People in small flats with hard floors want daily dust, hair and lint picked up without getting out a full-size vacuum cleaner. Our consumer brand wants an entry-level slim round robot vacuum for them, made under contract and sold under our name. It has to run under sofas and beds. It needs no map or app, but it must free itself from walls and chair legs without help. It should also wipe up the fine film that suction leaves, and whatever wipes must come off for washing.

The owner starts it by finger or toe with a single control, empties it from above without tools, and can replace the battery with a common screwdriver. Dust lying along a wall that it runs beside should be reached. It charges from our existing adapter.

The maker is an appliance contract manufacturer with machining, press, casting, moulding, board and assembly shops. It has outside suppliers for metal, textile, rubber, paper and electrical goods.

| Target | Value |
|---|---|
| Yearly volume | 200,000 |
| Diameter of the rigid body | at most 260 mm |
| Overall height | at most 70 mm |
| Mass, empty, ready to run | at most 600 g |
| Run time on a charge | 60 min |
| Rated power while cleaning | 3.3 W |
| Adapter | 5 V, 1 A, 3.5 x 1.35 mm barrel plug |
| Charging time | at most 4 h |
| Travel speed | at least 0.15 m/s |
| Cleaned width | at least 200 mm |
| Dust held between emptyings | 50 g, in at least 200 ml |
| Safety | IEC 60335-2-2; battery to UN 38.3 |

## Design

**What 3.3 W has to do**

One hour at 3.3 W needs 3.3 Wh. I split the power into 1.5 W for driving and sweeping and 1.8 W for suction. A roller brush would lift coarser grit, but it would need a share of power that is already spent. So the robot lifts dirt by air alone, and two side brushes bring it to a narrow mouth.

With 50 g of dust the robot weighs (0.44 + 0.05) x 9.81 = 4.8 N. That small weight limits grip, and grip decides most of what follows.

**Turning away from a wall without sensing it**

Two driven wheels with a motor each could steer, but they need contact sensing all round the body and logic to act on it. At 1.5 W each they would also bring the total to 4.8 W. Instead, one motor drives a turret at the front, 75 mm ahead of centre. Its two 28 mm wheels share one axle, 38 mm apart, and a vertical shaft turns the axle through bevel gears. In the open the tyres hold the turret straight and the axle turns. When the body is blocked, the same torque swings the turret until the wheels can pull away. No wire crosses the swivel.

Two idlers stand 55 mm behind centre. With the centre of mass near the middle, the turret carries 4.8 x 55/130 = 2.0 N. At a friction coefficient of 0.4 the tyres resist swivelling with 0.4 x 2.0 x 19 = 15 mN m. The bevel pair is 2:1, so a drag F puts F x 14 x 2 on the turret. It stays straight up to 15/28 = 0.54 N of drag.

**A cloth that must hardly press**

If the cloth carried the rear load of 2.8 N, it would drag about 1.1 N and the turret would never run straight. The cloth therefore hangs under a plate that floats on two posts and presses only with its own weight, about 0.13 N. That drags about 0.05 N. The plate can drop 1.2 mm and rise 2 mm, and the cloth peels off hook pads for washing.

**From 8,000 rpm to walking pace**

A size 130 motor lies flat in the gearbox on top of the turret well. Spur pairs of 4:1 would need four stages to reach 120:1. A single-start worm on a 30-tooth wheel, then 12 teeth on 48, does it in two. The vertical shaft turns at 67 rpm and the axle at 133 rpm, so the speed is pi x 28 x 133/60 = 195 mm/s.

| At the vertical shaft | Torque |
|---|---|
| Swinging the turret | 15 mN m |
| Two brushes, 3 mN m each at twice the speed | 12 mN m |
| Available: 1.1 x 120 x 42 % | 55 mN m |

The gears are acetal and PA6, meshed one against the other. The steel shafts run greased in moulded holes. Apart from the worm, pressed gears stop on a shaft collar or on the floor of a blind bore, so assembly needs no shims.

**Sweeping wider than the mouth**

The worm wheel's shaft carries a 24-tooth gear that meshes with an equal one, so the two brushes turn opposite ways. Rubber belts from 9 mm to 18 mm pulleys give 133 rpm, and they slip if a brush jams. The brushes stand 70 mm to each side. Their tips sweep a radius of about 46 mm, from 24 mm off the centreline, in front of the 55 mm mouth, to 116 mm. The side wall is at 115 mm.

**Bin over fan**

The turret, gearbox and cell fill the front, so the bin takes the rear. A fan beside the bin would put the filter in a side wall, where settled dust buries it. I put the fan beneath and the filter on a tower at 43 mm, above the inlet chimney's lip at 42 mm. Its open area is about 18 cm². The price is height, and the limit allows it: the cover lies at 55 mm.

A 56 mm impeller on a size 300 motor should move about 1.3 l/s, still to be tested. Through the mouth's 3.2 cm² that is about 4 m/s. A foam ring seals the fan inlet. The bin's tower squeezes it from the side, so the foam does not lift the bin.

**Cell, board and button**

Three nickel-metal hydride AA cells would weigh about twice as much as one 36 g lithium 18650. At 3.7 V and 1.2 Ah it holds 4.4 Wh. It lies across the body behind a door with one screw. Ribs admit the cell's plus button at one end only, so a reversed cell stays out and the door will not close.

One board carries the switch, controller, motor drivers, charger, cell protection and thermistor. It is to cut both motors after a second of jam current. Three wire pairs plug in from above. The cell's plug has three poles and the motors' have two, so the cell cannot enter a motor socket. Forks hold the motor leads clear of belt and bin.

The switch moves 0.3 mm. The board then gives a little, and at 0.6 mm the button lands on two chassis posts, which take the rest of a toe's push.

**Moulding at 200,000 a year**

The volume pays for injection moulds, so nearly every plastic piece is moulded: ABS for the body, PP for the bin, idlers and impeller, TPE for the tyres and scraper lip. Walls are mostly 1.1 to 1.5 mm, with draft and straight pulls wherever possible. Shafts are cold-headed, cell contacts stamped, and the filter, cloth and gasket die-cut. Motors, cell, belts, bristle tufts, idler pins, connectors and screws are bought.

**Building and opening it**

The chassis carries everything. The gearbox goes on from above, the turret, idlers and cloth plate from below. Fan, brush drives, contacts and board follow. The button and exhaust grille are set in place, and the upper shell traps them with six screws from below. Cell, bin, cover, brushes and cloth come last.

To empty it, the owner lifts the cover at a finger notch and takes the bin out by two grips. A pocket 3 mm deep behind a closed rim would give a fingertip little hold, so the notch is open through the rear wall and leaves 12 mm under the cover's edge. The brushes pull off by hand.

**Check against the brief**

| Target | Verdict |
|---|---|
| Volume | Met: the processes suit 200,000 a year |
| Diameter | Met: 230 of at most 260 mm |
| Height | Met: 60 of at most 70 mm, over the dished knob at the front |
| Mass | Met on estimate: 440 g budgeted, up to 490 g from the pieces' volumes, of at most 600 g |
| Run time | Met by calculation: 1.2 Ah / 0.9 A = 80 min when new, against 60 min; an aged cell is to be tested |
| Power | Not yet shown: the motors' ratings alone fill 1.5 + 1.8 = 3.3 W; the small draw of the board and of the edge sensors is to be measured, and the motors' share cut if the total is over |
| Adapter | Met for the socket; the fit of the plug's grip in the 8 mm port of the right wall is to be tested |
| Charging | To be tested: 1.2 Ah / 0.5 A = 2.4 h plus the final taper |
| Speed | Met by calculation: 0.195 m/s, against 0.15 m/s |
| Cleaned width | Met for the 232 mm that the brushes and the mouth span, against 200 mm; how much of that dust, hair and lint reaches the 55 mm mouth and is picked up is to be tested |
| Dust | Met on estimate: about 240 ml to the chimney's lip, against 200 ml; 50 g to be tested |
| Dust beside a wall | To be tested: the bristle tips pass the side wall by only about 1 mm |
| Freeing itself, toe press, safety standards | To be tested |
| Emptying | To be tested: a fingertip has 12 mm of room under the cover's edge, but the lift that frees the cover's catches is not yet known |
| Wiping the fine film | To be tested with the cloth's 0.13 N |
| Washing, battery change | Met: the cloth peels off, and one cross-head screw holds the battery door |

Safety at stairs is missed: there is no drop sensor, so stairs must be blocked off, or the robot can fall on someone below. Before release it must get sensors that stop it at any edge, from which the owner will have to fetch it. Their number and places are still to be worked out. The turret can pull the body forwards, sideways or backwards, and the bristles sweep through the view of a sensor near them. From the front edge to the tyres' line of contact is only 115 - 75 = 40 mm, which leaves at most 40/195 = 0.21 s to stop, and less for a sensor set inside the edge. That stop is then to be tested.

I accept these weak spots:

- The brushes miss corners and the foot of a wall met head-on.
- Coarse grit and rice stay behind.
- A raised ledge may turn the robot back as a wall does.

Two more points stay open before release:

- The cloth wipes only lightly. If film stays behind, its plate must get heavier, within the 0.54 N of drag that the turret allows.
- The controller's software is still to be written. Without it neither the motors nor the jam cut-out work.

design.py (build123d, millimetres) builds the pieces and their assembly, and ends with product, the parts list, where each made piece names the folder of its shop programs. Its other words: bodies: what moves as one, the first standing still; joins: how the copies of a body hold; joints: a tree, each at 0 in the pose drawn; holds_by: the pair that keeps a setting, or hand, or load; lifted: off the floor for this move; flexible: thin and springy; stops: copies that meet at the end of a range; couples: gears, screws, belts and cables; rolls: how it runs on the floor; cables: drawn only; order: each copy with the way it comes from, and how far; show: about six seconds of the product at work; along: threaded on before the wire is fixed; yearly: how many are made in a year; spec: the ratings, loads, sizes and flows of such a product; turn: leaves its place by turning; drives: what moves each axis; tools: tool points with their payload. Part 1 of 3:

FILE: design.py
"""Slim round bump-and-go robot vacuum. It stands on its wheels, with the knob toward +y, the front."""
import math

from build123d import *


# Mouldings
WALL = 1.4
THIN = 1.2
DRAFT = 1  # degrees
RIB_DRAFT = 0.6  # degrees
PRESS, SEAT = 0.06, 0.1  # interference on shafts, and in the larger seats
RUN = 0.15  # play of a steel shaft in a moulded bearing
LEAD_IN = 0.3
COLLAR_T, BORE_FLOOR = 0.8, 1  # a pressed wheel stops on a collar of its shaft, or on the floor of its blind bore

# Upper shell
BODY_R = 115
TOP = 55
HEM = 12  # lower edge of the side wall
SHOULDER_R = 114.4
RIM_ROUND = 7
RECESS_R = 106.1
CHANNEL = 51.5  # floor of the recess, on which the cover rests
DECK = 53.3
DECK_R, CHANNEL_R = 100.5, 103
KNOB_Y, KNOB_D, KNOB_DISH = 104, 14.6, 1.2
KNOB_TOP = 60
NOTCH_W, NOTCH_R = 39.5, BODY_R + 1  # open through the side wall, so that a finger comes in from behind
NOTCH_FLOOR = 39.5  # 12 under the cover's edge
SCREW_R, SCREW_ANGLES, SCREW_SEAT = 104, (0, 55, 125, 180, 240, 300), 41.5
SCOOP_Y, SCOOP_R, SCOOP_FLOOR = -18, 18, 36  # finger room beside the bin
SKIRT = 32  # lower edge of the bin well
SPRUE_Y, SPRUE_HOLE = 36, 6  # drilled out of the deck after moulding

# Cover and button
COVER_R, COVER_FLAT_R, COVER_CHAMFER, COVER_WALL = 105.7, 102.2, 2.2, 1.5
CUTOUT_R, CUTOUT_FOOT_R = 11.3, 7.8
HATCH_W, HATCH_Y, HATCH_CORNER = 145, -2.3, 12.5
GROOVE_W, GROOVE_DEPTH = 2, 0.5
TAB_W, CATCH, CATCH_R, BARB = 12, 40, 106.3, 0.6
TABS, TAB_ROOM, BARB_DROP = (40, 140, 220, 320), 2.5, 0.65  # angles, room to swing at each side, and the barb's tip below its catch
BUTTON_Y, BUTTON_W, BUTTON_H, BUTTON_CORNER = 18.5, 22.5, 16.5, 4
BUTTON_TRAVEL, BUTTON_STOP = 0.3, 0.6  # the switch's own stroke, and where the button lands on its posts
GUIDE_X, GUIDE_Y, GUIDE_D, GUIDE_PIN_D, GUIDE_SHOULDER = 15.5, 20, 5, 2.6, 46.5  # the button's posts
BUTTON_FLANGE = DECK - WALL - 0.6  # clear of the deck, so that no tolerance holds the switch down

# Chassis
BELLY = 6  # ground clearance
FLOOR = BELLY + WALL
CHASSIS_R, CHASSIS_ROUND, CHASSIS_RIM = 112.7, 5.5, 15
GRILLE_W, GRILLE_TOP, GRILLE_SILL, GRILLE_R = 44, 24, 11.5, 111.9
STAYS, STAY_PITCH, VENT_R = 5, 5.5, 105  # the pitch in degrees
WING_R, WING_END, WING_TOP, WING_ANGLE = 109.9, 29.5, 21, 14.5  # the grille's ends, behind the rim
GUSSETS = (15, 70, 110, 165, 195, 210, 225, 315, 330, 345)  # angles

# Tapping screws: thread, length, pilot hole, boss, clearance hole
BIG_D, BIG_L, BIG_PILOT, BIG_BOSS, BIG_CLEAR = 2.6, 8, 2.05, 5.6, 2.9
SMALL_D, SMALL_L, SMALL_PILOT, SMALL_BOSS, SMALL_CLEAR = 2.2, 6.5, 1.75, 4.8, 2.5
SHORT_L, MOP_SCREW_L, LONG_L = 5, 6, 10

# Turret and wheels
TURRET_Y, WELL_R, WELL_CEILING = 75, 29, 29
WELL_TOP = WELL_CEILING + WALL
WHEEL_D, WHEEL_W, WHEEL_RIM_D, TRACK, TREADS = 28, 10, 22, 38, 24
TYRE_BORE = 21.5  # 2 % under its rim
AXLE_Z = WHEEL_D / 2
AXLE_L = TRACK + WHEEL_W - 3
SHAFT_D, PIN_D = 3, 2
TURRET_R, TURRET_W, TURRET_H, TURRET_ROOF, TURRET_SCREW_Y = 19.5, 26.4, 10.4, 2.2, 14
CHEEK, HUMP_R = 11.2, 6.7  # inner face of the axle's bearings, and room round the pinion
WASHER_Z, WASHER_T = 28, 0.5
BEVEL_MODULE, BEVEL_TEETH, BEVEL_PINION_TEETH = 0.8, 24, 12
BEVEL_NOSE, BEVEL_BACK, PINION_BACK = 2.3, 7.7, 10.2  # from the cones' apex
PINION_TOE, PINION_SEAT_D, COLLAR_D = 6.8, 3.5, 4.6
IDLER_X, IDLER_Y, IDLER_D, IDLER_W, IDLER_PIN_L = 67.5, -55, 18, 8, 20
CLIP_TIP, CLIP_ROOT, CLIP_SLIT, CLIP_NOSE = 7.5, 18, 1, 0.45  # spring fingers: from the idler's middle, and from its pin's axis

# Gearbox; its own x runs along the worm
MODULE, BACKLASH, SHIFT = 0.5, 0.06, 0.3  # backlash of each wheel
WORM_WHEEL_TEETH, PINION_TEETH, OUTPUT_TEETH, TAKE_OFF_TEETH = 30, 12, 48, 24
WORM_PITCH_D, WORM_FROM, WORM_TO = 5, -7, 4
COUNTER_Y = MODULE * (PINION_TEETH + OUTPUT_TEETH) / 2
WORM_Y = COUNTER_Y + (MODULE * WORM_WHEEL_TEETH + WORM_PITCH_D) / 2
TAKE_OFF_X = MODULE * TAKE_OFF_TEETH / 2
TAKE_OFF_Y = TURRET_Y + math.sqrt(COUNTER_Y**2 - TAKE_OFF_X**2)
GEARBOX_TURN = math.degrees(math.asin(TAKE_OFF_X / COUNTER_Y))
MOTOR_D, MOTOR_FLATS, MOTOR_L, MOTOR_FACE, MOTOR_TAG = 20, 15, 25, -9, 6.8  # 130-size can
SPLIT = WELL_TOP + THIN + MOTOR_FLATS / 2
CASE_R, LID_TOP, LID_EAR, SPIGOT_D = 15, 44, 2.4, 8
CASE_SCREWS = ((10, -16.5), (19, 20), (-25, 9.5))
CASE_DOWELS = ((17.2, 2), (-13, -11))
GEAR_Z, WORM_WHEEL_W = 33.3, 4  # lower faces of the gears
GATE_PAD_R, GATE_PAD_D = 4.5, 2  # under the output gear, clear of its thrust faces
MAIN_SHAFT_Z, MAIN_SHAFT_L = AXLE_Z + BEVEL_NOSE + BORE_FLOOR, 26.5
COUNTERSHAFT_Z, COUNTER_COLLAR_Z, COUNTER_COLLAR_D = 30.7, 41.4, 3.4
TAKE_OFF_Z, TAKE_OFF_W, STUD_D, STUD_TOP = 44.6, 3, 4.6, 48.6

# Side brushes
BRUSH_X, BRUSH_Y, BRUSH_WELL_R, BRUSH_MOUTH_R, BRUSH_CEILING, BRUSH_POST_TOP = 70, 47, 14, 17.5, 13, 43
BELT_Z, BELT_T, SMALL_PULLEY_D, BIG_PULLEY_D, PULLEY_TOP = 49.2, 1.2, 9, 18, 51
BUSH_D, BUSH_L, BUSH_FLANGE = 6.6, 3, 1
PULLEY_Z = BRUSH_POST_TOP + BUSH_FLANGE + 0.1
HEX_AF, HEX_L, HEX_Z, HEX_POINT = 4, 5, 6.8, 0.6
BRUSH_SHAFT_L, COUNTERSHAFT_L = PULLEY_TOP - BORE_FLOOR - HEX_Z, PULLEY_TOP - BORE_FLOOR - COUNTERSHAFT_Z
NECK_D, NECK_FROM, NECK_TO = 3.4, 2.6, 3.8  # groove in the hexagon
ARM_W, ARM_T, ARM_SLIT, PIP = 1.8, 1.1, 1, 0.35  # the hub's spring arms, and their pips in that groove
HUB_D, HUB_Z, HUB_TOP, HUB_DISH_D = 24, 3, 11.3, 17
TUFTS, TUFT_D, TUFT_ROOT_R, TUFT_ROOT_Z, TUFT_L, TUFT_DROOP = 3, 2.4, 6.2, 6.6, 40, 13  # the tips sweep from in front of the mouth to just past the side wall

# Fan
FAN_Y, FAN_MOTOR_D, FAN_MOTOR_L, FAN_SHAFT_TOP = -58, 24.4, 12.3, 25  # 300-size can
FAN_HOOK_Z, FAN_HOOK_W, FAN_BARB = FLOOR + FAN_MOTOR_L + 0.1, 5.2, 0.8
DOME_R, DOME_Z = 15.2, 21.7  # inside the impeller
IMPELLER_R, IMPELLER_Z, IMPELLER_TOP, BLADES, BLADE_ROOT_R = 28, 9.6, 19.2, 14, 19
BACK_PLATE_R, SHROUD_R = 23.6, 24.1
TONGUE_R, VOLUTE_FRONT, VOLUTE_SIDE_R, DUCT_ANGLE, DUCT_END, DUCT_RIGHT = 30, 34, 37, 25, -43, 16
VOLUTE_SEAM, VOLUTE_TOP, INLET_R, INLET_TOP = 16, 21.2, 23.4, 28
VOLUTE_SCREWS = ((29, 24), (-32, 23), (-34, -27.5), (27, -22))
LEAD_SLOT = 3.2
GASKET_R, GASKET_HOLE_R, GASKET_T, GASKET_Z = 27.5, 24.5, 3, 22.7  # squeezed radially, from 3 to 2.1

# Bin, scraper and cloth
BIN_X, BIN_FRONT, BIN_R, BIN_TOP, BIN_BOTTOM, BIN_WALL = 80, 6, 96.5, 52.3, 23.7, 1.1
POCKET_X, POCKET_Y = 46, -40  # deep corners beside the mouth
TROUGH_Y, TROUGH_Z = -21, 17  # the floor steps down in front of the fan
MOUTH_Y, MOUTH_W, MOUTH_H, MOUTH_Z, MOUTH_FRONT_Z, CHIMNEY_TOP = -6, 55, 6, 3, 5, 42
TOWER_R, TOWER_BORE_R, TOWER_TOP, FILTER_R, FILTER_T = 28, 26.7, 43, 25.4, 1  # the filter's open radius
BEAD, BEAD_DROP, RING_PIPS, RING_PIP_W = 0.25, 1.4, 3, 6  # the tower's bead, below its top
GRIP_Y, GRIP_W, GRIP_OUT = -15, 12, 2
LATCH_Y, LATCH_W, LATCH_Z, LATCH_LEDGE, LATCH_BARB = -28, 6, 44.8, 0.7, 0.5  # of the bin's lid
LID_PLAY = 0.1  # round the lid's sealing lip
LIP_W, LIP_Y, LIP_T, LIP_FLANGE = 64, -11.6, 1, 10
CLAMP_Y, CLAMP_PITCH, CLAMP_BOSS_TOP = -17.4, 26, 13.4
CLOTH_Y, CLOTH_W, CLOTH_H, CLOTH_T, PAD_X, PAD_W, PAD_T = -46, 110, 44, 2, 33, 25, 0.8
MOP_T, MOP_POST_X, MOP_POST_D, MOP_PLAY, MOP_SLEEVE_TOP, MOP_DROP = 2, 50, 5, 0.6, 10, 1.2  # the cloth's floating plate
MOP_RISE, MOP_POST_TOP = BELLY - CLOTH_T - MOP_T, MOP_SLEEVE_TOP + MOP_DROP

# Cell bay
CELL_Y, CELL_Z, CELL_D, CELL_L = 28, 16.8, 18.4, 65  # 18650 cell
BAY_W, BAY_CEILING = 19.6, 26.2
CELL_CAP_D, CELL_CAP_H = 6.6, 1.2  # its plus button
POLARITY_X = 22
CELL_STOPS = (-CELL_L / 2 - 0.5, CELL_L / 2 - CELL_CAP_H + 0.2)  # 64.5 apart, so that the cell goes in only with its button between two ribs
BAY_TOP = BAY_CEILING + WALL
DOOR_FROM, DOOR_TO, DOOR_W, DOOR_SCREW_X, DOOR_CUP_TOP, DOOR_TAB_W = -44, 49, 24, 43.5, 9.6, 8
FINGER_AT, FINGER_D, FINGER_TOP, DOOR_EAR_D = (-18, -BAY_W / 2), 14, 24, 18.4  # room to hook the cell out
STRIP_T, STRIP_W, BEND_R, NOSE_R = 0.3, 4.6, 0.7, 1.2  # spring contact
CELL_GAPS = (STRIP_W + 0.5, CELL_CAP_D + 0.4)  # between the ribs: the minus pair passes its leaf but not the button, so a reversed cell stays out
CONTACT_TOP, CONTACT_HEEL, CONTACT_FOOT, CONTACT_TIP, LEAF_ANGLE = 33, 10.2, 0.6, 1.2, 72
CONTACT_SCREW, CONTACT_EYE, CONTACT_FLANGE = 9, 14, 15.6  # from the contact's back
LEAF_SIN, LEAF_COS = math.sin(math.radians(LEAF_ANGLE)), math.cos(math.radians(LEAF_ANGLE))
LEAF_L = (CELL_Z - CONTACT_HEEL - (NOSE_R - BEND_R) * LEAF_COS) / LEAF_SIN
CONTACT_REACH = BEND_R + CONTACT_FOOT + NOSE_R + 2 * STRIP_T - (NOSE_R - BEND_R) * LEAF_SIN + LEAF_L * LEAF_COS
CONTACT_X = CELL_L / 2 + CONTACT_REACH

# Board
BOARD_Z, BOARD_T = 36.4, 1.6
BOARD_TOP = BOARD_Z + BOARD_T
BOARD_OUTLINE = ((-32, 10.5), (109, 10.5), (109, 24), (105, 36.5), (-32, 36.5))
BOARD_SCREWS = ((-14, 31), (14, 31), (92, 30))
SOCKETS = {"drive": (-26, 20), "cell": (30, 20), "fan": (41, 15.5)}  # JST PH
SOCKET_PITCH, SOCKET_H, PLUG_TOP = 2, 6, 7.5
POLES = {"drive": 2, "cell": 3, "fan": 2}  # the cell's spare pole keeps its plug out of the motors' sockets
SWITCH_LEGS, SWITCH_H, PLUNGER_D, PLUNGER_TOP = (12.5, 5), 3.6, 6.4, 9.5  # tactile switch 12 x 12 x 9.5
JACK_X, JACK_Y, JACK_AXIS = 110.6, 17, 4  # 3.5 x 1.35 barrel socket
JACK_LEGS = ((-10, 0), (-5, 0), (-7.5, -2.6))
LAMP_X, LAMP_Y, LAMP_PITCH = 101, 25, 2.54
SENSOR_PITCH = 2.54
WIRE_D = 1.1  # 26 AWG
LEAD_POST, LEAD_GUIDE_Y = (-38, 52), -25  # forks that hold the motors' leads

UP = (Align.CENTER, Align.CENTER, Align.MIN)


def slope(degrees):
    return math.tan(math.radians(degrees))


def polar(radius, degrees):
    return radius * math.cos(math.radians(degrees)), radius * math.sin(math.radians(degrees))


def outline(*corners):
    """A flat sketch through corners (u, v), or (u, v, radius) where it is rounded."""
    with BuildSketch() as sketch:
        turn = sum(a[0] * b[1] - b[0] * a[1] for a, b in zip(corners, corners[1:] + corners[:1]))
        Polygon(*[c[:2] for c in (corners if turn > 0 else corners[::-1])], align=None)
        for u, v, radius in (c for c in corners if len(c) == 3):
            fillet(sketch.vertices().sort_by_distance((u, v, 0))[0], radius)
    return sketch.sketch


def section(*corners):
    """Half of a round piece's section, through corners (r, z)."""
    return Plane.XZ * outline(*corners)


def oblong(x0, x1, y0, y1, radius=0):
    return outline(*[(x, y, radius) if radius else (x, y) for x, y in ((x0, y0), (x1, y0), (x1, y1), (x0, y1))])


def slot(length, width, y=0):
    with BuildSketch() as sketch:
        with Locations((0, y)):
            SlotOverall(length, width)
    return sketch.sketch


def ear(at, toward, width):
    """A lug round a screw, which reaches 6 toward the wall that carries it."""
    root = Vector(at) + (Vector(toward) - Vector(at)).normalized() * 6
    with BuildSketch() as sketch:
        SlotCenterPoint((Vector(at) + root) / 2, at, width)
    return sketch.sketch


class Drafted(BasePartObject):
    """A sketch at height z0, extruded to z1 and narrowing on the way by its draft."""

    def __init__(self, sketch, z0, z1, draft=DRAFT, mode=Mode.ADD):
        solid = Solid.extrude_taper(sketch.face(), (0, 0, abs(z1 - z0)), draft)
        super().__init__((solid if z1 > z0 else solid.mirror(Plane.XY)).translate((0, 0, z0)), mode=mode)


class Round(BasePartObject):
    """A boss or bore of diameter d at height z0, narrowing toward z1 by its draft."""

    def __init__(self, d, z0, z1, draft=RIB_DRAFT, mode=Mode.ADD):
        plane, high = Plane((0, 0, z0), x_dir=(1, 0, 0), z_dir=(0, 0, z1 - z0)), abs(z1 - z0)
        super().__init__(Solid.make_cone(d / 2, d / 2 - high * slope(draft), high, plane) if draft else Solid.make_cylinder(d / 2, high, plane), mode=mode)


class Bore(BasePartObject):
    """A parallel hole from its mouth at z0, which has a lead-in, to z1."""

    def __init__(self, d, z0, z1):
        way, r = math.copysign(1, z1 - z0), d / 2
        shape = section((0, z0), (r + LEAD_IN, z0), (r, z0 + way * LEAD_IN), (r, z1), (0, z1))
        super().__init__(Solid.revolve(shape.face(), 360, Axis.Z), mode=Mode.SUBTRACT)


def flank(module, teeth, shift):
    """Radius and half angle of a 20 degree involute tooth at its root, its base circle, half way up and its tip."""
    pitch = module * teeth / 2
    base, root, tip = pitch * math.cos(math.radians(20)), pitch - (1.25 - shift) * module, pitch + (1 + shift) * module
    involute = lambda r: math.tan(math.acos(min(base / r, 1))) - math.acos(min(base / r, 1))
    half = (module * (math.pi / 2 + 2 * shift * slope(20)) - BACKLASH) / (2 * pitch) + involute(pitch)
    start = max(base, root + 0.15 * module)
    return [(r, half - involute(r)) for r in (root, start, (start + tip) / 2, tip)]


def gear(teeth, shift=0):
    """The outline of a spur gear, with a tooth on +x."""
    side = lambda k, way: [polar(r, 360 * k / teeth + way * math.degrees(a)) for r, a in flank(MODULE, teeth, shift)]
    edges = []
    for k in range(teeth):
        rise, fall = side(k, -1), side(k, 1)[::-1]
        edges += [Edge.make_line(*rise[:2]), Edge.make_three_point_arc(*rise[1:]), Edge.make_line(rise[-1], fall[0])]
        edges += [Edge.make_three_point_arc(*fall[:3]), Edge.make_line(*fall[2:]), Edge.make_line(fall[-1], side(k + 1, -1)[0])]
    return Face(Wire(edges))


def bevel_gap(teeth, mate, shift):
    """Two sections through one tooth gap of a straight bevel gear whose apex is the origin."""
    cone, distance = math.atan2(teeth, mate), BEVEL_MODULE * math.hypot(teeth, mate) / 2
    virtual = teeth / math.cos(cone)
    pitch_line = Vector(math.sin(cone), 0, math.cos(cone))

    def point(r, half, way, reach):
        lean, turn = cone + math.atan((r - BEVEL_MODULE * virtual / 2) / distance), way * (math.pi / virtual - half) / math.cos(cone)
        ray = Vector(math.sin(lean) * math.cos(turn), math.sin(lean) * math.sin(turn), math.cos(lean))
        return ray * (reach * distance / ray.dot(pitch_line))

    rows = flank(BEVEL_MODULE, virtual, shift)
    rows.append((rows[-1][0] + BEVEL_MODULE, rows[-1][1]))
    faces = []
    for reach in (0.5, 1.25):
        left, right = ([point(r, half, way, reach) for r, half in rows] for way in (-1, 1))
        edges = [Edge.make_line(left[k], right[k]) for k in (0, 4)]
        for p in (left, right):
            edges += [Edge.make_line(*p[:2]), Edge.make_three_point_arc(*p[1:4]), Edge.make_line(*p[3:])]
        faces.append(Face(Wire(edges)))
    return faces


def bin_plan(grow=0):
    """The bin from above: a D with rounded corners."""
    with BuildSketch() as sketch:
        Circle(BIN_R + grow)
        add(oblong(-BIN_X - grow, BIN_X + grow, -BODY_R, BIN_FRONT + grow), mode=Mode.INTERSECT)
        fillet(sketch.vertices().filter_by(lambda v: abs(v.X) > BIN_X / 2), 8 + grow)
    return sketch.sketch


def bin_relief(grow=0):
    """Where the bin's floor is raised over the fan, the idlers and the scraper's clamp."""
    right = [(BODY_R, -BODY_R), (BODY_R, POCKET_Y + grow), (POCKET_X + grow, POCKET_Y + grow, 5 - grow), (POCKET_X + grow, 2 * BIN_FRONT)]
    return outline(*right, *[(-x, *rest) for x, *rest in right[::-1]])


def bin_body(inset=0):
    """The bin's outside, or with an inset its room: two deep pockets, a trough between them, and a raised floor behind."""
    with BuildPart() as body:
        Drafted(bin_plan(-inset), BIN_TOP, FLOOR + inset)
        Drafted(bin_relief(inset), FLOOR, BIN_BOTTOM + inset, mode=Mode.SUBTRACT)
        Drafted(oblong(-POCKET_X - 2, POCKET_X + 2, TROUGH_Y + inset, BIN_FRONT - inset - (BIN_TOP - BIN_BOTTOM - inset) * slope(DRAFT)), BIN_BOTTOM + inset, TROUGH_Z + inset)
    return body.part


def latch_window():
    """Above the barb of the lid's right latch."""
    return Drafted(oblong(BIN_X - 0.45, BIN_X + LATCH_LEDGE + 0.2, LATCH_Y - LATCH_W / 2 - 0.1, LATCH_Y + LATCH_W / 2 + 0.1), BIN_TOP + BIN_WALL, LATCH_Z - 0.1, RIB_DRAFT, mode=Mode.PRIVATE)


def knob_cutout():
    """The cover's chamfer runs on round the knob."""
    with BuildPart() as cutout:
        revolve(section((0, CHANNEL), (CUTOUT_FOOT_R - 0.03, CHANNEL), (CUTOUT_FOOT_R, TOP - COVER_CHAMFER), (CUTOUT_R, TOP), (0, TOP)), Axis.Z)
    return cutout.part


def knob_dip(grow=0):
    """Where the deck sinks to the channel, under that chamfer."""
    with BuildPart() as dip:
        with Locations((0, KNOB_Y)):
            Round(2 * CUTOUT_R + 0.2 + 0.6 * grow, DECK - grow, CHANNEL - grow, 60)
        Round(2 * (CHANNEL_R + 1), HEM, TOP, 0, mode=Mode.INTERSECT)
    return dip.part


def brush_well(grow=0):
    """Countersunk, to clear the bristles."""
    r, top = BRUSH_WELL_R + grow, BRUSH_CEILING + grow
    with BuildPart() as well:
        revolve(section((0, BELLY + grow), (BRUSH_MOUTH_R + 0.35 * grow, BELLY + grow), (r, BELLY + 3 + grow / 2), (r - 0.3, top), (0, top)), Axis.Z)
    return well.part


def clip_window():
    """The room in which a spring finger of an idler's pin works."""
    return oblong(CLIP_TIP - CLIP_SLIT, CLIP_ROOT, 0.1 - CLIP_NOSE - 2 * CLIP_SLIT - THIN, 0.1 - CLIP_NOSE)


def grille_gap(grow):
    return oblong(-GRILLE_W / 2 - grow, GRILLE_W / 2 + grow, -BODY_R - 2, -BODY_R + 8)


def port_holes():
    """For the charging plug and the lamp, in the right wall."""
    with BuildSketch(Plane.YZ.offset(RECESS_R + 2)) as sketch:
        for y, d in ((JACK_Y, 8), (LAMP_Y, 3)):
            with Locations((y, BOARD_TOP + JACK_AXIS)):
                Circle(d / 2)
    return sketch.sketch


def volute_plan(grow=0, beyond=0):
    """The fan's spiral room and its duct, about the fan's axis."""
    right_r, right_y, left_y = (VOLUTE_FRONT + TONGUE_R) / 2, (VOLUTE_FRONT - TONGUE_R) / 2, VOLUTE_FRONT - VOLUTE_SIDE_R
    x, y = polar(VOLUTE_SIDE_R + grow, 180 + DUCT_ANGLE)
    end, lean = DUCT_END - beyond, DUCT_RIGHT / (-DUCT_END - TONGUE_R)
    cheek = lambda at: (-at - TONGUE_R) * lean + grow * math.hypot(1, lean)
    with BuildSketch() as sketch:
        with Locations((0, right_y)):
            Circle(right_r + grow)
        with BuildLine():
            CenterArc((0, left_y), VOLUTE_SIDE_R + grow, 90, 90 + DUCT_ANGLE)
            Polyline((x, y + left_y), (x + (y + left_y - end) * slope(DUCT_ANGLE), end), (cheek(end), end), (cheek(-TONGUE_R + 3), -TONGUE_R + 3), (0, VOLUTE_FRONT + grow))
        make_face()
        fillet(sketch.vertices().sort_by_distance((3 * grow, -TONGUE_R - grow, 0))[0], 1)
    return sketch.sketch


def case_plan(grow=0):
    r, front = CASE_R + grow, COUNTER_Y + CASE_R + grow
    return outline((-r, -r, r - 1), (r, -r, r - 1), (r, front, r - 3), (-r, front, 3 + grow))


def turret_plan(grow=0):
    with BuildSketch() as sketch:
        Circle(TURRET_R + grow)
        Rectangle(TURRET_W + 2 * grow, 3 * TURRET_R, mode=Mode.INTERSECT)
        fillet(sketch.vertices(), 2.5 + grow)
    return sketch.sketch


def button_plan(grow=0):
    with BuildSketch() as sketch:
        RectangleRounded(BUTTON_W + 2 * grow, BUTTON_H + 2 * grow, BUTTON_CORNER + grow)
    return sketch.sketch


def hatch_plan(grow=0):
    return oblong(-HATCH_W / 2 - grow, HATCH_W / 2 + grow, -1.2 * BODY_R, HATCH_Y + grow, HATCH_CORNER + grow)


def door_plan(grow=0):
    return oblong(DOOR_FROM - grow, DOOR_TO + grow, -DOOR_W / 2 - grow, DOOR_W / 2 + grow, 2 + grow)


def bay_plan(grow=0):
    half = CONTACT_X + (BAY_CEILING - BELLY) * slope(RIB_DRAFT)
    return oblong(-half - grow, half + grow, -BAY_W / 2 - grow, BAY_W / 2 + grow, 1 + grow)


def sector(corners, width, z0, z1):
    """A short length of a ring's section, astride +x, whose ends lean in from z0 to z1."""
    with BuildPart() as piece:
        revolve(section(*corners).rotate(Axis.Z, -30), Axis.Z, 60)
        Drafted(oblong(TOWER_R / 2, 2 * BODY_R, -width / 2, width / 2), z0, z1, mode=Mode.INTERSECT)
    return piece.part


def finger_notch():
    return sector(((CHANNEL_R + 0.3, NOTCH_FLOOR), (NOTCH_R - 0.3, NOTCH_FLOOR), (NOTCH_R + 0.1, TOP + 1), (CHANNEL_R, TOP + 1)), NOTCH_W, TOP + 1, HEM)


def motor_window(way):
    return Drafted(oblong(MOTOR_FACE - MOTOR_L - 3, MOTOR_FACE - MOTOR_L + 1, WORM_Y - 8.2, WORM_Y + 8.2), SPLIT, SPLIT + way * 5.2, mode=Mode.PRIVATE)


def cap_hump(radius, half):
    with BuildPart() as barrel:
        Cylinder(radius, TRACK, rotation=(0, 90, 0))
        Drafted(oblong(-half, half, -TURRET_R, TURRET_R), 0, -TURRET_R, mode=Mode.INTERSECT)
    return barrel.part


def motor_barrel(grow, way):
    """Half of the nest round the drive motor: below the gearbox's split (way -1) or above it (1)."""
    with BuildPart() as barrel:
        with Locations((MOTOR_FACE - MOTOR_L / 2, WORM_Y, SPLIT)):
            Cylinder(MOTOR_D / 2 + 0.05 + grow, 2 * MOTOR_L, rotation=(0, 90, 0))
        ends = oblong(MOTOR_FACE - MOTOR_L - 0.1 - grow, MOTOR_FACE + 0.1 + grow, WORM_Y - MOTOR_D, WORM_Y + MOTOR_D)
        Drafted(ends, SPLIT, SPLIT + way * (MOTOR_FLATS / 2 + grow), RIB_DRAFT, mode=Mode.INTERSECT)
    return barrel.part


def idler_arch(grow):
    with BuildPart() as arch:
        with Locations((0, 0, FLOOR)):
            Cylinder(IDLER_D / 2 + 2.7 + grow, 3 * IDLER_W, rotation=(0, 90, 0))
        Drafted(oblong(-IDLER_W / 2 - 1 - grow, IDLER_W / 2 + 1 + grow, -IDLER_D, IDLER_D), FLOOR, FLOOR + IDLER_D, mode=Mode.INTERSECT)
    return arch.part


GEARBOX = Pos(0, TURRET_Y) * Rot(0, 0, GEARBOX_TURN)
STUD_AT = polar(COUNTER_Y, 90 - 2 * GEARBOX_TURN)
SHELL_SCREWS = [polar(SCREW_R, angle) for angle in SCREW_ANGLES]
BRUSHES = [(-BRUSH_X, BRUSH_Y), (BRUSH_X, BRUSH_Y)]
IDLERS = [(-IDLER_X, IDLER_Y), (IDLER_X, IDLER_Y)]
GUIDES = [(-GUIDE_X, GUIDE_Y), (GUIDE_X, GUIDE_Y)]
MOP_POSTS = [(-MOP_POST_X, CLOTH_Y), (MOP_POST_X, CLOTH_Y)]
HOOK_PADS = [(-PAD_X, CLOTH_Y), (PAD_X, CLOTH_Y)]
CLAMP_SCREWS = [(k * CLAMP_PITCH, CLAMP_Y) for k in (-1, 0, 1)]
CONTACT_SCREWS = [(way * (CONTACT_X - CONTACT_SCREW), CELL_Y) for way in (-1, 1)]
TUFT_PLACES = [Rot(0, 0, 360 * k / TUFTS) * Pos(TUFT_ROOT_R, 0, TUFT_ROOT_Z - HUB_Z) * Rot(0, 90 + TUFT_DROOP, 0) for k in range(TUFTS)]


def make_upper_shell():
    under_deck, under_channel, rim_r = DECK - WALL, CHANNEL - WALL, RECESS_R + WALL
    top_r = SHOULDER_R - RIM_ROUND * slope(DRAFT)
    with BuildPart() as shell:
        revolve(section((BODY_R, HEM), (top_r, TOP, RIM_ROUND - 0.1), (RECESS_R + 0.1, TOP, 1.1), (RECESS_R, CHANNEL), (CHANNEL_R, CHANNEL), (DECK_R, DECK), (0, DECK),
                        (0, under_deck), (DECK_R - 0.4, under_deck), (CHANNEL_R - 0.4, under_channel), (rim_r, under_channel), (rim_r + 0.06, TOP - WALL),
                        (top_r - WALL, TOP - WALL, RIM_ROUND - WALL - 0.4), (BODY_R - WALL, HEM)), Axis.Z)
        # Dished knob, in a dip of the deck
        add(knob_dip(WALL))
        add(knob_dip(), mode=Mode.SUBTRACT)
        r = KNOB_D / 2
        with BuildPart(mode=Mode.PRIVATE) as knob:
            revolve(section((0, under_channel), (r - 0.05, under_channel), (r, TOP - WALL - 1), (r - 0.2, KNOB_TOP, 0.6), (r - 1.1, KNOB_TOP, 0.6), (r - 2.8, KNOB_TOP - KNOB_DISH, 2), (0, KNOB_TOP - KNOB_DISH)), Axis.Z)
        with Locations((0, KNOB_Y)):
            add(knob.part)
            Round(KNOB_D - 2 * WALL, under_channel - 1, KNOB_TOP - KNOB_DISH - WALL, DRAFT, mode=Mode.SUBTRACT)
        # Finger notch for lifting the cover
        backing = ((CHANNEL_R - WALL, NOTCH_FLOOR - WALL), (BODY_R - 1, NOTCH_FLOOR - WALL), (BODY_R - 1.2, TOP - RIM_ROUND), (BODY_R - 3, TOP - 2.4), (rim_r, TOP - 0.7), (rim_r, CHANNEL), (CHANNEL_R - WALL - 0.3, CHANNEL))
        with Locations(Rot(0, 0, -90)):
            add(sector(backing, NOTCH_W + 2 * WALL + 0.3, TOP, HEM))
            add(finger_notch(), mode=Mode.SUBTRACT)
        # Well for the bin, with a finger scoop on each side
        Drafted(bin_plan(0.5 + THIN), under_deck, SKIRT)
        with Locations((-BIN_X, SCOOP_Y), (BIN_X, SCOOP_Y)):
            Round(2 * (SCOOP_R + THIN), under_deck, SCOOP_FLOOR - THIN, DRAFT)
            Round(2 * SCOOP_R, DECK, SCOOP_FLOOR, DRAFT, mode=Mode.SUBTRACT)
        Drafted(bin_plan(0.5), DECK, SKIRT - 1, mode=Mode.SUBTRACT)
        with Locations((0, BUTTON_Y)):
            Drafted(button_plan(0.15), DECK, under_deck, mode=Mode.SUBTRACT)
            Drafted(button_plan(0.75), under_deck, under_deck + 0.7, 45, mode=Mode.SUBTRACT)  # a lead-in
        with Locations((0, SPRUE_Y)):
            Round(SPRUE_HOLE, DECK, under_deck, 0, mode=Mode.SUBTRACT)
        # Slots and catches for the cover's tabs
        catch = ((CATCH_R, CATCH), (rim_r - 0.15, CATCH), (rim_r, under_channel), (RECESS_R, under_channel))
        opening = ((CHANNEL_R + 0.3, CHANNEL), (CHANNEL_R + 0.35, under_channel), (RECESS_R, under_channel), (RECESS_R, CHANNEL))
        for angle in TABS:
            add(sector(catch, TAB_W + 2 * TAB_ROOM + 2, CHANNEL, HEM).rotate(Axis.Z, angle))
            add(sector(opening, TAB_W + 2 * TAB_ROOM, CHANNEL, HEM).rotate(Axis.Z, angle), mode=Mode.SUBTRACT)
        # Screw bosses
        with Locations(SHELL_SCREWS):
            Round(BIG_BOSS + 0.2, CHANNEL - 0.5, SCREW_SEAT)
            Bore(BIG_PILOT, SCREW_SEAT, under_channel - 0.5)
        # Openings for the exhaust grille, the charge socket and its lamp
        Drafted(grille_gap(0.3), HEM, GRILLE_TOP + 0.1, mode=Mode.SUBTRACT)
        extrude(port_holes(), 10, mode=Mode.SUBTRACT)
    return shell.part


def make_cover():
    under, edge = TOP - COVER_WALL, TOP - COVER_CHAMFER
    with BuildPart() as cover:
        revolve(section((0, TOP), (COVER_FLAT_R, TOP), (COVER_R - 0.03, edge), (COVER_R, CHANNEL), (COVER_R - WALL, CHANNEL), (COVER_R - WALL - 0.05, edge - 0.8), (COVER_FLAT_R - 0.4, under), (0, under)), Axis.Z)
        # The hatch outline: a groove with sloping sides
        with BuildPart(mode=Mode.PRIVATE) as groove:
            Drafted(hatch_plan(GROOVE_W / 2), TOP, TOP - GROOVE_DEPTH, 50)
            Drafted(hatch_plan(-GROOVE_W / 2 + GROOVE_DEPTH * slope(50)), TOP - GROOVE_DEPTH, TOP, 50, mode=Mode.SUBTRACT)
        add(groove.part, mode=Mode.SUBTRACT)
        with BuildPart(mode=Mode.PRIVATE) as backing:
            with Locations((0, KNOB_Y)):
                Round(2 * CUTOUT_R + 0.2, under, CHANNEL + 0.4, 60)
            Round(2 * (COVER_R - WALL + 0.1), HEM, TOP, 0, mode=Mode.INTERSECT)
        add(backing.part)
        with Locations((0, KNOB_Y)):
            add(knob_cutout(), mode=Mode.SUBTRACT)
        with Locations((0, BUTTON_Y)):
            Drafted(button_plan(0.35), TOP, under, mode=Mode.SUBTRACT)
        fillet(cover.edges().filter_by(lambda e: abs(e.center().Z - TOP) < 0.01 and (e.center() - Vector(0, BUTTON_Y, TOP)).length < BUTTON_W * 0.7), 0.6)
        # All four barbs are ramped at 45 degrees: a finger in the notch frees the rear pair, and the tilt then frees the front pair
        tip, face = CATCH_R + BARB, CATCH_R - 0.15
        tab = ((COVER_R - THIN, CHANNEL), (COVER_R, CHANNEL), (face, CATCH + 0.1), (tip, CATCH - BARB_DROP), (tip - 0.03, CATCH - 1.4), (RECESS_R - 0.1, CATCH - 4), (RECESS_R - 0.9, CATCH - 4))
        for angle in TABS:
            add(sector(tab, TAB_W, CHANNEL, HEM).rotate(Axis.Z, angle))
    return cover.part


def make_button():
    flange = BUTTON_FLANGE
    with BuildPart() as button:
        Drafted(button_plan(-0.1), flange, TOP - 0.2)
        fillet(button.edges().group_by(Axis.Z)[-1], 0.4)
        Drafted(button_plan(-1.5), TOP - 0.2, TOP + 0.1, 45)
        Drafted(button_plan(1), flange - THIN, flange)
        # Two sleeves slide on the chassis's posts, which hold the button square for the shell and take a foot's weight
        Drafted(slot(2 * GUIDE_X + GUIDE_D + 1, GUIDE_D + 1, GUIDE_Y - BUTTON_Y), flange - THIN, flange)
        with Locations([(x, y - BUTTON_Y) for x, y in GUIDES]):
            Round(GUIDE_D + 0.6, flange - THIN, GUIDE_SHOULDER + BUTTON_STOP)
            Bore(GUIDE_PIN_D + 0.4, GUIDE_SHOULDER + BUTTON_STOP, flange)
        Drafted(button_plan(-0.1 - THIN), flange - THIN, TOP - WALL, mode=Mode.SUBTRACT)
        # A pin rests on the switch's plunger, inside a loose sleeve; the deck traps the flange
        seat = BOARD_TOP + PLUNGER_TOP
        Round(PLUNGER_D + 3.2, TOP - WALL, seat - 2)
        Round(PLUNGER_D + 1.1, seat - 2, TOP - WALL, mode=Mode.SUBTRACT)
        Round(2.8, TOP - WALL, seat)
    return button.part

def make_chassis():
    """The black underside, which carries every unit"""
    flat_r = CHASSIS_R - 0.15
    with BuildPart() as chassis:
        revolve(section((0, BELLY), (flat_r, BELLY, CHASSIS_ROUND), (CHASSIS_R, CHASSIS_RIM), (CHASSIS_R - WALL, CHASSIS_RIM), (flat_r - WALL, FLOOR, CHASSIS_ROUND - WALL), (0, FLOOR)), Axis.Z)
        # Turret well, with the gearbox's posts on its roof
        with Locations((0, TURRET_Y)):
            Round(2 * (WELL_R + WALL), FLOOR, WELL_TOP, DRAFT)
            Round(2 * WELL_R, BELLY, WELL_CEILING, DRAFT, mode=Mode.SUBTRACT)
            Bore(SPIGOT_D + 0.1, WELL_TOP, WELL_CEILING)
        with Locations([GEARBOX * Pos(at) for at in CASE_SCREWS]):
            Round(BIG_BOSS, WELL_CEILING + 0.5, SPLIT - WALL)
            Bore(BIG_PILOT, SPLIT - WALL, WELL_TOP)
        # Brush wells, and their posts with a seat for a bush at each end
        with Locations(BRUSHES):
            add(brush_well(WALL))
            add(brush_well(), mode=Mode.SUBTRACT)
            Round(BUSH_D + 3.2, BRUSH_CEILING + WALL, BRUSH_POST_TOP)
            Bore(BUSH_D - SEAT, BRUSH_CEILING, BRUSH_CEILING + BUSH_L + 0.2)
            Round(BUSH_D - 0.2, BRUSH_CEILING, BRUSH_POST_TOP - BUSH_L, mode=Mode.SUBTRACT)
            Bore(BUSH_D - SEAT, BRUSH_POST_TOP, BRUSH_POST_TOP - BUSH_L - 0.2)
        # Idler arches. Each end of a pin bears on the roof of a plain slot, and a spring finger in the floor snaps under it
        axle, half, pin_end = IDLER_D / 2, PIN_D / 2 + 0.03, IDLER_PIN_L / 2
        throat = outline((-half - 0.2, BELLY), (-half, axle - 1), (-half + 0.02, axle + PIN_D / 2), (half - 0.02, axle + PIN_D / 2), (half, axle - 1), (half + 0.2, BELLY))
        face, nose_top = 0.1 - CLIP_NOSE - CLIP_SLIT, axle - PIN_D / 2 + 0.05
        with BuildPart(mode=Mode.PRIVATE) as clip:
            Drafted(oblong(CLIP_TIP, CLIP_ROOT, face - THIN, face), BELLY, FLOOR, 0)
            extrude(Plane.YZ.offset(CLIP_TIP) * outline((face - THIN, BELLY), (face, BELLY), (-CLIP_NOSE, nose_top - 0.4), (-CLIP_NOSE, nose_top), (face - THIN, nose_top)), pin_end - CLIP_TIP)
            mirror(about=Plane.YZ)
        with BuildPart(mode=Mode.PRIVATE) as clip_room:
            Drafted(clip_window(), axle + PIN_D / 2 + WALL, BELLY, 0)
            mirror(about=Plane.YZ)
        with BuildPart(mode=Mode.PRIVATE) as pin_slot:
            extrude(Plane.YZ * throat, pin_end + 0.3, both=True)
            add(idler_arch(0))
            Drafted(oblong(-IDLER_W / 2 - 1, IDLER_W / 2 + 1, -IDLER_D / 2 - 2.7, IDLER_D / 2 + 2.7), FLOOR, BELLY, 0)
        with Locations(IDLERS):
            add(idler_arch(WALL))
            Drafted(oblong(-pin_end - 1.7, pin_end + 1.7, -2.4, 2.4), FLOOR, axle + PIN_D / 2 + WALL)
            add([pin_slot.part, clip_room.part], mode=Mode.SUBTRACT)
            add(clip.part)
        # Sleeves for the posts of the cloth's plate
        with Locations(MOP_POSTS):
            Round(MOP_POST_D + MOP_PLAY + 2 * THIN, FLOOR, MOP_SLEEVE_TOP)
            Bore(MOP_POST_D + MOP_PLAY, BELLY, MOP_SLEEVE_TOP)
        # Hollow posts for the shell's screws, each with a socket for its boss
        with Locations(SHELL_SCREWS):
            Round(9, FLOOR - 0.5, SCREW_SEAT + 1)
            Round(6.2, BELLY, SCREW_SEAT - WALL, mode=Mode.SUBTRACT)
            Round(BIG_BOSS + 0.4, SCREW_SEAT + 1, SCREW_SEAT, 8, mode=Mode.SUBTRACT)
            Round(BIG_CLEAR, SCREW_SEAT - WALL, SCREW_SEAT, 0, mode=Mode.SUBTRACT)
        # Volute, a slit cup and two snap hooks for the fan motor, and a channel for its leads
        r, side = FAN_MOTOR_D / 2, FAN_HOOK_W / 2
        with BuildPart(mode=Mode.PRIVATE) as hook:
            extrude(Plane.YZ * outline((r + 0.2, FLOOR), (r + 0.2 + THIN, FLOOR), (r + 1.15, FAN_HOOK_Z + 1.2), (r + 0.3, FAN_HOOK_Z + 1.2), (r - FAN_BARB + 0.03, FAN_HOOK_Z + 0.3),
                                       (r - FAN_BARB, FAN_HOOK_Z), (r + 0.05, FAN_HOOK_Z)), FAN_HOOK_W, both=True)
            Drafted(oblong(-side, side, 0, 2 * r), FLOOR, FAN_SHAFT_TOP, RIB_DRAFT, mode=Mode.INTERSECT)
        with Locations((0, FAN_Y)):
            Drafted(volute_plan(WALL), FLOOR, VOLUTE_SEAM, RIB_DRAFT)
            for at in VOLUTE_SCREWS:
                Drafted(ear(at, (0, 0), BIG_BOSS), FLOOR, VOLUTE_SEAM, RIB_DRAFT)
            with Locations(VOLUTE_SCREWS):
                Bore(BIG_PILOT, VOLUTE_SEAM, FLOOR)
            Drafted(volute_plan(0, 1), VOLUTE_SEAM, FLOOR, RIB_DRAFT, mode=Mode.SUBTRACT)
            Round(FAN_MOTOR_D + 2 * THIN, FLOOR, FLOOR + 6)
            Bore(FAN_MOTOR_D - PRESS, FLOOR + 6, FLOOR)
            Drafted(oblong(0, VOLUTE_SIDE_R, -LEAD_SLOT / 2, LEAD_SLOT / 2), VOLUTE_SEAM, FLOOR, mode=Mode.SUBTRACT)
            with Locations(Rot(0, 0, 0), Rot(0, 0, 180)):
                Drafted(oblong(-side - 1.3, side + 1.3, r - 2, r + 2), FLOOR + 6, FLOOR, mode=Mode.SUBTRACT)
                Drafted(oblong(0.1 - side, side - 0.1, r - 1.8, r + 0.2), BELLY, FLOOR, 0, mode=Mode.SUBTRACT)
                add(hook.part)
            with GridLocations(0, 2 * WIRE_D + THIN, 1, 2):
                Drafted(oblong(r + 4, IMPELLER_R, -THIN / 2, THIN / 2), FLOOR, FLOOR + WALL, 0)
        # Forks that keep the fan's leads from under the bin, and the drive's from the belt
        with Locations((SOCKETS["fan"][0], LEAD_GUIDE_Y)):
            with GridLocations(2 * WIRE_D + THIN, 0, 2, 1):
                Drafted(oblong(-THIN / 2, THIN / 2, -5, 5), FLOOR, FLOOR + 2.8, 0)
        with Locations(LEAD_POST):
            Round(8, FLOOR, SPLIT + 2)
            Round(5.4, BELLY, SPLIT - 2, mode=Mode.SUBTRACT)
            Drafted(oblong(-WIRE_D, WIRE_D, -5, 5), SPLIT + 2, SPLIT - WIRE_D / 2, 0, mode=Mode.SUBTRACT)
        # Openings for the bin's mouth and the scraper lip, and bosses for the lip's clamp
        Drafted(slot(MOUTH_W + 3.6, MOUTH_H + 3.6, MOUTH_Y), FLOOR, BELLY, 8, mode=Mode.SUBTRACT)
        Drafted(oblong(-LIP_W / 2 - 0.3, LIP_W / 2 + 0.3, LIP_Y - LIP_T - 0.1, LIP_Y + 2), FLOOR, BELLY, 0, mode=Mode.SUBTRACT)
        with Locations(CLAMP_SCREWS):
            Round(SMALL_BOSS, FLOOR, CLAMP_BOSS_TOP)
            Bore(SMALL_PILOT, CLAMP_BOSS_TOP, FLOOR)
        # Cell bay, with a finger scoop and a rebate for its door
        with BuildPart(mode=Mode.PRIVATE) as cell_ribs:
            for stop, gap in zip(CELL_STOPS, CELL_GAPS):
                way, lean = math.copysign(1, stop), (BAY_CEILING - CELL_Z) * slope(RIB_DRAFT)
                front, back, inner = stop - way * lean, way * (CONTACT_X + WALL / 2), gap / 2
                Drafted(outline((front, inner), (back, inner), (back, inner + 1.5), (front, inner + 1.5)), BAY_CEILING, FLOOR + WALL, RIB_DRAFT)
                extrude(section((stop - way, FLOOR), (stop + 2 * way, FLOOR), (stop - way, FLOOR + 7)), BAY_W / 2, both=True, mode=Mode.SUBTRACT)
            mirror(about=Plane.XZ)
        with Locations((0, CELL_Y)):
            Drafted(door_plan(0.2 + WALL), FLOOR, FLOOR + WALL)
            with Locations(FINGER_AT):
                Round(DOOR_EAR_D + 0.4 + 2 * WALL, FLOOR, FLOOR + WALL, DRAFT)
                Round(DOOR_EAR_D + 0.4, BELLY, FLOOR, DRAFT, mode=Mode.SUBTRACT)
                Round(FINGER_D + 2 * WALL, FLOOR, FINGER_TOP + WALL)
            Drafted(door_plan(0.2), BELLY, FLOOR, mode=Mode.SUBTRACT)
            Drafted(bay_plan(WALL), FLOOR, BAY_TOP, RIB_DRAFT)
            with Locations((DOOR_SCREW_X, 0)):
                Round(10.8, FLOOR, DOOR_CUP_TOP + WALL)
                Round(8, FLOOR, DOOR_CUP_TOP, 5, mode=Mode.SUBTRACT)
                Round(SMALL_BOSS, DOOR_CUP_TOP + WALL, DOOR_CUP_TOP + SMALL_L)
                Bore(SMALL_PILOT, DOOR_CUP_TOP, DOOR_CUP_TOP + SMALL_L)
            Drafted(bay_plan(), BELLY, BAY_CEILING, RIB_DRAFT, mode=Mode.SUBTRACT)
            with Locations(FINGER_AT):
                Round(FINGER_D, BELLY, FINGER_TOP, mode=Mode.SUBTRACT)
            Drafted(oblong(DOOR_FROM - 0.15, DOOR_FROM + 4.6, -DOOR_TAB_W / 2 - 0.3, DOOR_TAB_W / 2 + 0.3), FLOOR, FLOOR + WALL, 0, mode=Mode.SUBTRACT)
            with Locations(Rot(0, 0, 0), Rot(0, 0, 180)):
                Drafted(oblong(CELL_L / 2 - 0.5, CONTACT_X, -STRIP_W / 2 - 0.15, STRIP_W / 2 + 0.15), BAY_CEILING, BAY_TOP, 0, mode=Mode.SUBTRACT)
            Drafted(slot(4.4, 3), BAY_CEILING, BAY_TOP, 0, mode=Mode.SUBTRACT)
            # Ribs beside each contact stop the cell before the leaf is overbent; the plus leaf lies behind its pair
            add(cell_ribs.part)
            # Plus and minus, sunk in the ceiling
            with Locations(Pos(-POLARITY_X, 0), Pos(POLARITY_X, 0), Pos(POLARITY_X, 0) * Rot(0, 0, 90)):
                Drafted(oblong(-3, 3, -THIN / 2, THIN / 2), BAY_CEILING, BAY_CEILING + 0.3, 0, mode=Mode.SUBTRACT)
        with Locations(CONTACT_SCREWS):
            Round(SMALL_BOSS, BAY_TOP, CONTACT_TOP)
            Bore(SMALL_PILOT, CONTACT_TOP, BAY_TOP)
        # Posts for the board, which gives a little under its switch
        with Locations(BOARD_SCREWS[:2]):
            Round(SMALL_BOSS, BAY_TOP, BOARD_Z)
        with Locations(BOARD_SCREWS[2]):
            Round(6, FLOOR, BOARD_Z)
            Round(3.4, BELLY, BAY_TOP + 1.5, mode=Mode.SUBTRACT)
        with Locations(BOARD_SCREWS):
            Bore(SMALL_PILOT, BOARD_Z, BAY_TOP)
        # Posts that guide and stop the button
        with Locations(GUIDES):
            Round(GUIDE_D + 0.4, BAY_TOP, GUIDE_SHOULDER)
            Round(GUIDE_PIN_D, GUIDE_SHOULDER, BUTTON_FLANGE - 0.6)
            Round(GUIDE_PIN_D - 0.1, BUTTON_FLANGE - 0.6, BUTTON_FLANGE, 30)
            Round(GUIDE_D - 2.2, BAY_CEILING, GUIDE_SHOULDER - 2, mode=Mode.SUBTRACT)
        # Exhaust: a gap in the rim, stays behind the grille, and slots in the floor between them
        Drafted(grille_gap(3.3), CHASSIS_RIM, GRILLE_SILL, mode=Mode.SUBTRACT)
        stay = ((GRILLE_R - 7.6, FLOOR - 0.5), (GRILLE_R - 3.2, FLOOR - 0.2), (GRILLE_R - 1.4, FLOOR + 0.9), (GRILLE_R - 0.4, GRILLE_SILL - 1), (GRILLE_R - 0.05, GRILLE_SILL),
                (GRILLE_R - 0.2, GRILLE_TOP - 5), (GRILLE_R - 2, GRILLE_TOP - 5))
        with Locations([Rot(0, 0, -90 + (k - (STAYS - 1) / 2) * STAY_PITCH) for k in range(STAYS)]):
            add(sector(stay, 1.7, BELLY, GRILLE_TOP))
        # Each wing of the grille slides down between a lug on the rim and a gusset
        lug = ((CHASSIS_R - WALL + 0.02, CHASSIS_RIM), (CHASSIS_R - 0.02, CHASSIS_RIM), (CHASSIS_R - 0.1, WING_TOP), (CHASSIS_R - 0.8, WING_TOP), (CHASSIS_R - WALL + 0.08, WING_TOP - 1))
        keeper = ((VENT_R, FLOOR - 0.5), (WING_R - 1.2, FLOOR - 0.2), (WING_R, FLOOR + 0.5), (WING_R - 0.15, GRILLE_SILL), (WING_R - 0.25, WING_TOP - 1), (WING_R - 0.7, WING_TOP), (WING_R - 2, WING_TOP))
        with Locations([Rot(0, 0, -90 + way * WING_ANGLE) for way in (-1, 1)]):
            add([sector(lug, 4.4, CHASSIS_RIM, GRILLE_TOP), sector(keeper, 1.7, BELLY, GRILLE_TOP)])
        gusset = ((VENT_R, FLOOR - 0.5), *stay[1:4], (CHASSIS_R - 0.9, CHASSIS_RIM - 0.5), (CHASSIS_R - 2.2, CHASSIS_RIM - 0.5))
        with Locations([Rot(0, 0, angle) for angle in GUSSETS]):
            add(sector(gusset, 1.3, BELLY, CHASSIS_RIM))
        with PolarLocations(VENT_R, STAYS - 1, -90 - (STAYS - 2) / 2 * STAY_PITCH, (STAYS - 1) * STAY_PITCH):
            Drafted(oblong(-1.5, 1.5, -3.2, 3.2, 1), FLOOR, BELLY, 0, mode=Mode.SUBTRACT)
    return chassis.part


def make_exhaust_grille():
    """Its two wings slide down behind the chassis's rim, and the shell traps it"""
    back, face = GRILLE_R, BODY_R - 0.2
    with BuildPart() as grille:
        with BuildSketch(Plane.XY.offset(GRILLE_SILL)):
            Circle(back + THIN)
            Circle(back, mode=Mode.SUBTRACT)
            add(oblong(-GRILLE_W / 2 - 3, GRILLE_W / 2 + 3, -BODY_R, 0), mode=Mode.INTERSECT)
        extrude(amount=GRILLE_TOP + 2 - GRILLE_SILL)
        with BuildSketch(Plane.XY.offset(GRILLE_SILL)):
            Circle(back + THIN / 2)
            add(oblong(-GRILLE_W / 2 - 3, GRILLE_W / 2 + 3, -BODY_R, 0), mode=Mode.INTERSECT)
            Circle(WING_R + THIN)
            Circle(WING_R, mode=Mode.SUBTRACT)
            add(oblong(-WING_END, WING_END, -BODY_R, 0), mode=Mode.INTERSECT)
            Rectangle(GRILLE_W + 6 - 2 * THIN, 2 * BODY_R, mode=Mode.SUBTRACT)
        extrude(amount=WING_TOP - GRILLE_SILL)
        with BuildSketch(Plane.XY.offset(HEM)):
            Circle(face)
            Circle(back + THIN, mode=Mode.SUBTRACT)
            add(oblong(-GRILLE_W / 2, GRILLE_W / 2, -BODY_R, 0), mode=Mode.INTERSECT)
        extrude(amount=GRILLE_TOP - HEM)
        with BuildSketch(Plane.XZ.offset(BODY_R - 10)):
            with Locations((0, (HEM + GRILLE_TOP) / 2)):
                with GridLocations(4, 0, 10, 1):
                    SlotOverall(GRILLE_TOP - HEM - 3, 2.4, rotation=90)
        extrude(amount=10, mode=Mode.SUBTRACT)
    return grille.part


def make_battery_door():
    """Hooked at one end and screwed at the other"""
    with BuildPart() as door:
        Drafted(door_plan(), BELLY, FLOOR)
        with Locations(FINGER_AT):
            Round(DOOR_EAR_D, BELLY, FLOOR, DRAFT)
        with Locations((DOOR_SCREW_X, 0)):
            Round(7.6, FLOOR, DOOR_CUP_TOP, 5)
            Round(5, BELLY, DOOR_CUP_TOP - WALL, 3, mode=Mode.SUBTRACT)
            Round(SMALL_CLEAR, BELLY, DOOR_CUP_TOP, 0, mode=Mode.SUBTRACT)
        x, ledge = DOOR_FROM + 0.1, FLOOR + WALL + 0.05
        extrude(section((x, FLOOR), (x + WALL, FLOOR), (x + WALL - 0.05, ledge + THIN), (x - 2, ledge + THIN), (x - 2, ledge + 0.3), (x - 0.8, ledge), (x, ledge)), DOOR_TAB_W / 2, both=True)
    return door.part


def make_cell_contact():
    """A leaf spring for either end of the cell, with a solder eye on its flange"""
    middle = STRIP_T / 2
    with BuildPart() as contact:
        with BuildSketch(Plane.XZ):
            with BuildLine():
                run = Line((CONTACT_FLANGE, CONTACT_TOP + middle), (BEND_R + STRIP_T, CONTACT_TOP + middle))
                for radius, angle, length in ((BEND_R, 90, CONTACT_TOP - BEND_R - CONTACT_HEEL), (BEND_R, 90, CONTACT_FOOT), (BEND_R, LEAF_ANGLE, LEAF_L), (NOSE_R, 180 - 2 * LEAF_ANGLE, CONTACT_TIP)):
                    bend = JernArc(run @ 1, run % 1, radius + middle, angle)
                    run = Line(bend @ 1, bend @ 1 + (bend % 1) * length)
            trace(line_width=STRIP_T)
        extrude(amount=STRIP_W / 2, both=True)
        for x, d in ((CONTACT_SCREW, SMALL_CLEAR), (CONTACT_EYE, 1.2)):
            with Locations((x, 0)):
                Round(d, CONTACT_TOP, CONTACT_TOP + STRIP_T, 0, mode=Mode.SUBTRACT)
    return contact.part


def make_dust_bin():
    """About 380 ml to the brim, with the mouth that reaches through the floor and a tower for the filter"""
    floor, trough = BIN_BOTTOM + BIN_WALL, TROUGH_Z + BIN_WALL
    with BuildPart() as dust_bin:
        add(bin_body())
        add(bin_body(BIN_WALL), mode=Mode.SUBTRACT)
        # Mouth and chimney: the dust stays in when the bin is lifted, and the mouth's front edge is raised to let crumbs under
        for z0, z1 in ((TROUGH_Z, MOUTH_Z), (trough, CHIMNEY_TOP)):
            Drafted(slot(MOUTH_W + 2.8, MOUTH_H + 2.8, MOUTH_Y), z0, z1, RIB_DRAFT)
        for z0 in (MOUTH_Z, CHIMNEY_TOP):
            Drafted(slot(MOUTH_W + 0.3, MOUTH_H + 0.3, MOUTH_Y), z0, (MOUTH_Z + CHIMNEY_TOP) / 2, RIB_DRAFT, mode=Mode.SUBTRACT)
        rear, front = MOUTH_Y - MOUTH_H / 2 + 1, MOUTH_Y + MOUTH_H / 2 - 1
        extrude(Plane.YZ * outline((rear, 0), (0, 0), (0, MOUTH_FRONT_Z), (front, MOUTH_FRONT_Z), (rear, MOUTH_Z)), MOUTH_W, both=True, mode=Mode.SUBTRACT)
        # The tower holds the filter above the chimney's lip, out of the settled dirt. Its foot slides over the gasket and stands on the volute cover
        crest, foot = TOWER_TOP - BEAD_DROP, TOWER_R + 0.4
        with BuildPart(mode=Mode.PRIVATE) as tower:
            revolve(section((0, VOLUTE_TOP), (foot - 0.05, VOLUTE_TOP), (foot, BIN_BOTTOM), (foot, floor), (TOWER_R + 0.02, crest - 1.6), (TOWER_R, crest - 0.5), (TOWER_R + BEAD, crest - 0.2), (TOWER_R + BEAD - 0.02, crest + 0.2),
                            (TOWER_R - 0.1, TOWER_TOP), (0, TOWER_TOP)), Axis.Z)
        with Locations((0, FAN_Y)):
            add(tower.part)
            Round(2 * TOWER_BORE_R, VOLUTE_TOP, TOWER_TOP - THIN, RIB_DRAFT, mode=Mode.SUBTRACT)
            Round(2 * GASKET_R + 0.4, VOLUTE_TOP, GASKET_Z, 36, mode=Mode.SUBTRACT)
        with BuildSketch(Plane.XY.offset(TOWER_TOP - THIN)):
            with Locations((0, FAN_Y)):
                Circle(FILTER_R)
                for angle in (0, 60, 120):
                    Rectangle(2 * TOWER_R, 1.6, rotation=angle, mode=Mode.SUBTRACT)
        extrude(amount=THIN, mode=Mode.SUBTRACT)
        # On each side, a finger grip and a ledge for the lid's latch
        with BuildPart(mode=Mode.PRIVATE) as sides:
            wall, near, far = BIN_X - 0.5, GRIP_Y - GRIP_W / 2, GRIP_Y + GRIP_W / 2
            Drafted(outline((wall, near), (BIN_X + GRIP_OUT, near, 1.5), (BIN_X + GRIP_OUT, far, 1.5), (wall, far)), BIN_TOP, BIN_TOP - WALL, 0)
            Drafted(oblong(wall, BIN_X + LATCH_LEDGE + 0.08, LATCH_Y - LATCH_W / 2 - 1, LATCH_Y + LATCH_W / 2 + 1), BIN_TOP, LATCH_Z, RIB_DRAFT)
            mirror(about=Plane.YZ)
        add(sides.part)
    return dust_bin.part


def make_bin_lid():
    """Its lip plugs the brim and two latches hold it; lifting a latch's tab swings the barb out"""
    lip, inner, tip = -BIN_WALL - LID_PLAY, BIN_X + LATCH_LEDGE + 0.1, BIN_X + LATCH_LEDGE - LATCH_BARB
    with BuildPart() as latches:
        Drafted(oblong(BIN_X - 3, BIN_X + 4, LATCH_Y - LATCH_W / 2 - 2, LATCH_Y + LATCH_W / 2 + 2, 1.5), BIN_TOP, BIN_TOP + BIN_WALL, 0)
        with BuildPart() as arm:
            extrude(Plane.XZ.offset(-LATCH_Y) * outline((tip, BIN_TOP), (inner + 1.2, BIN_TOP), (inner + 1, LATCH_Z - 2.2), (inner + 0.2, LATCH_Z - 2.2), (tip, LATCH_Z - 0.5)), LATCH_W, both=True)
            Drafted(oblong(0, BODY_R, LATCH_Y - LATCH_W / 2, LATCH_Y + LATCH_W / 2), BIN_TOP, SCOOP_FLOOR, RIB_DRAFT, mode=Mode.INTERSECT)
        mirror(about=Plane.YZ)
    with BuildPart() as lid:
        Drafted(bin_plan(), BIN_TOP, BIN_TOP + BIN_WALL, 0)
        Drafted(bin_plan(lip), BIN_TOP, BIN_TOP - 2.2)
        Drafted(bin_plan(lip - 2.2 * slope(DRAFT)), BIN_TOP - 2.2, BIN_TOP - 2.8, 25)
        Drafted(bin_plan(lip - BIN_WALL), BIN_TOP - 2.8, BIN_TOP, mode=Mode.SUBTRACT)
        add(latches.part)
        add([latch_window(), latch_window().mirror(Plane.YZ)], mode=Mode.SUBTRACT)
    return lid.part


def make_filter():
    """Washable nonwoven"""
    with BuildPart() as cloth:
        Cylinder(TOWER_R + 0.4, FILTER_T, align=UP)
    return cloth.part
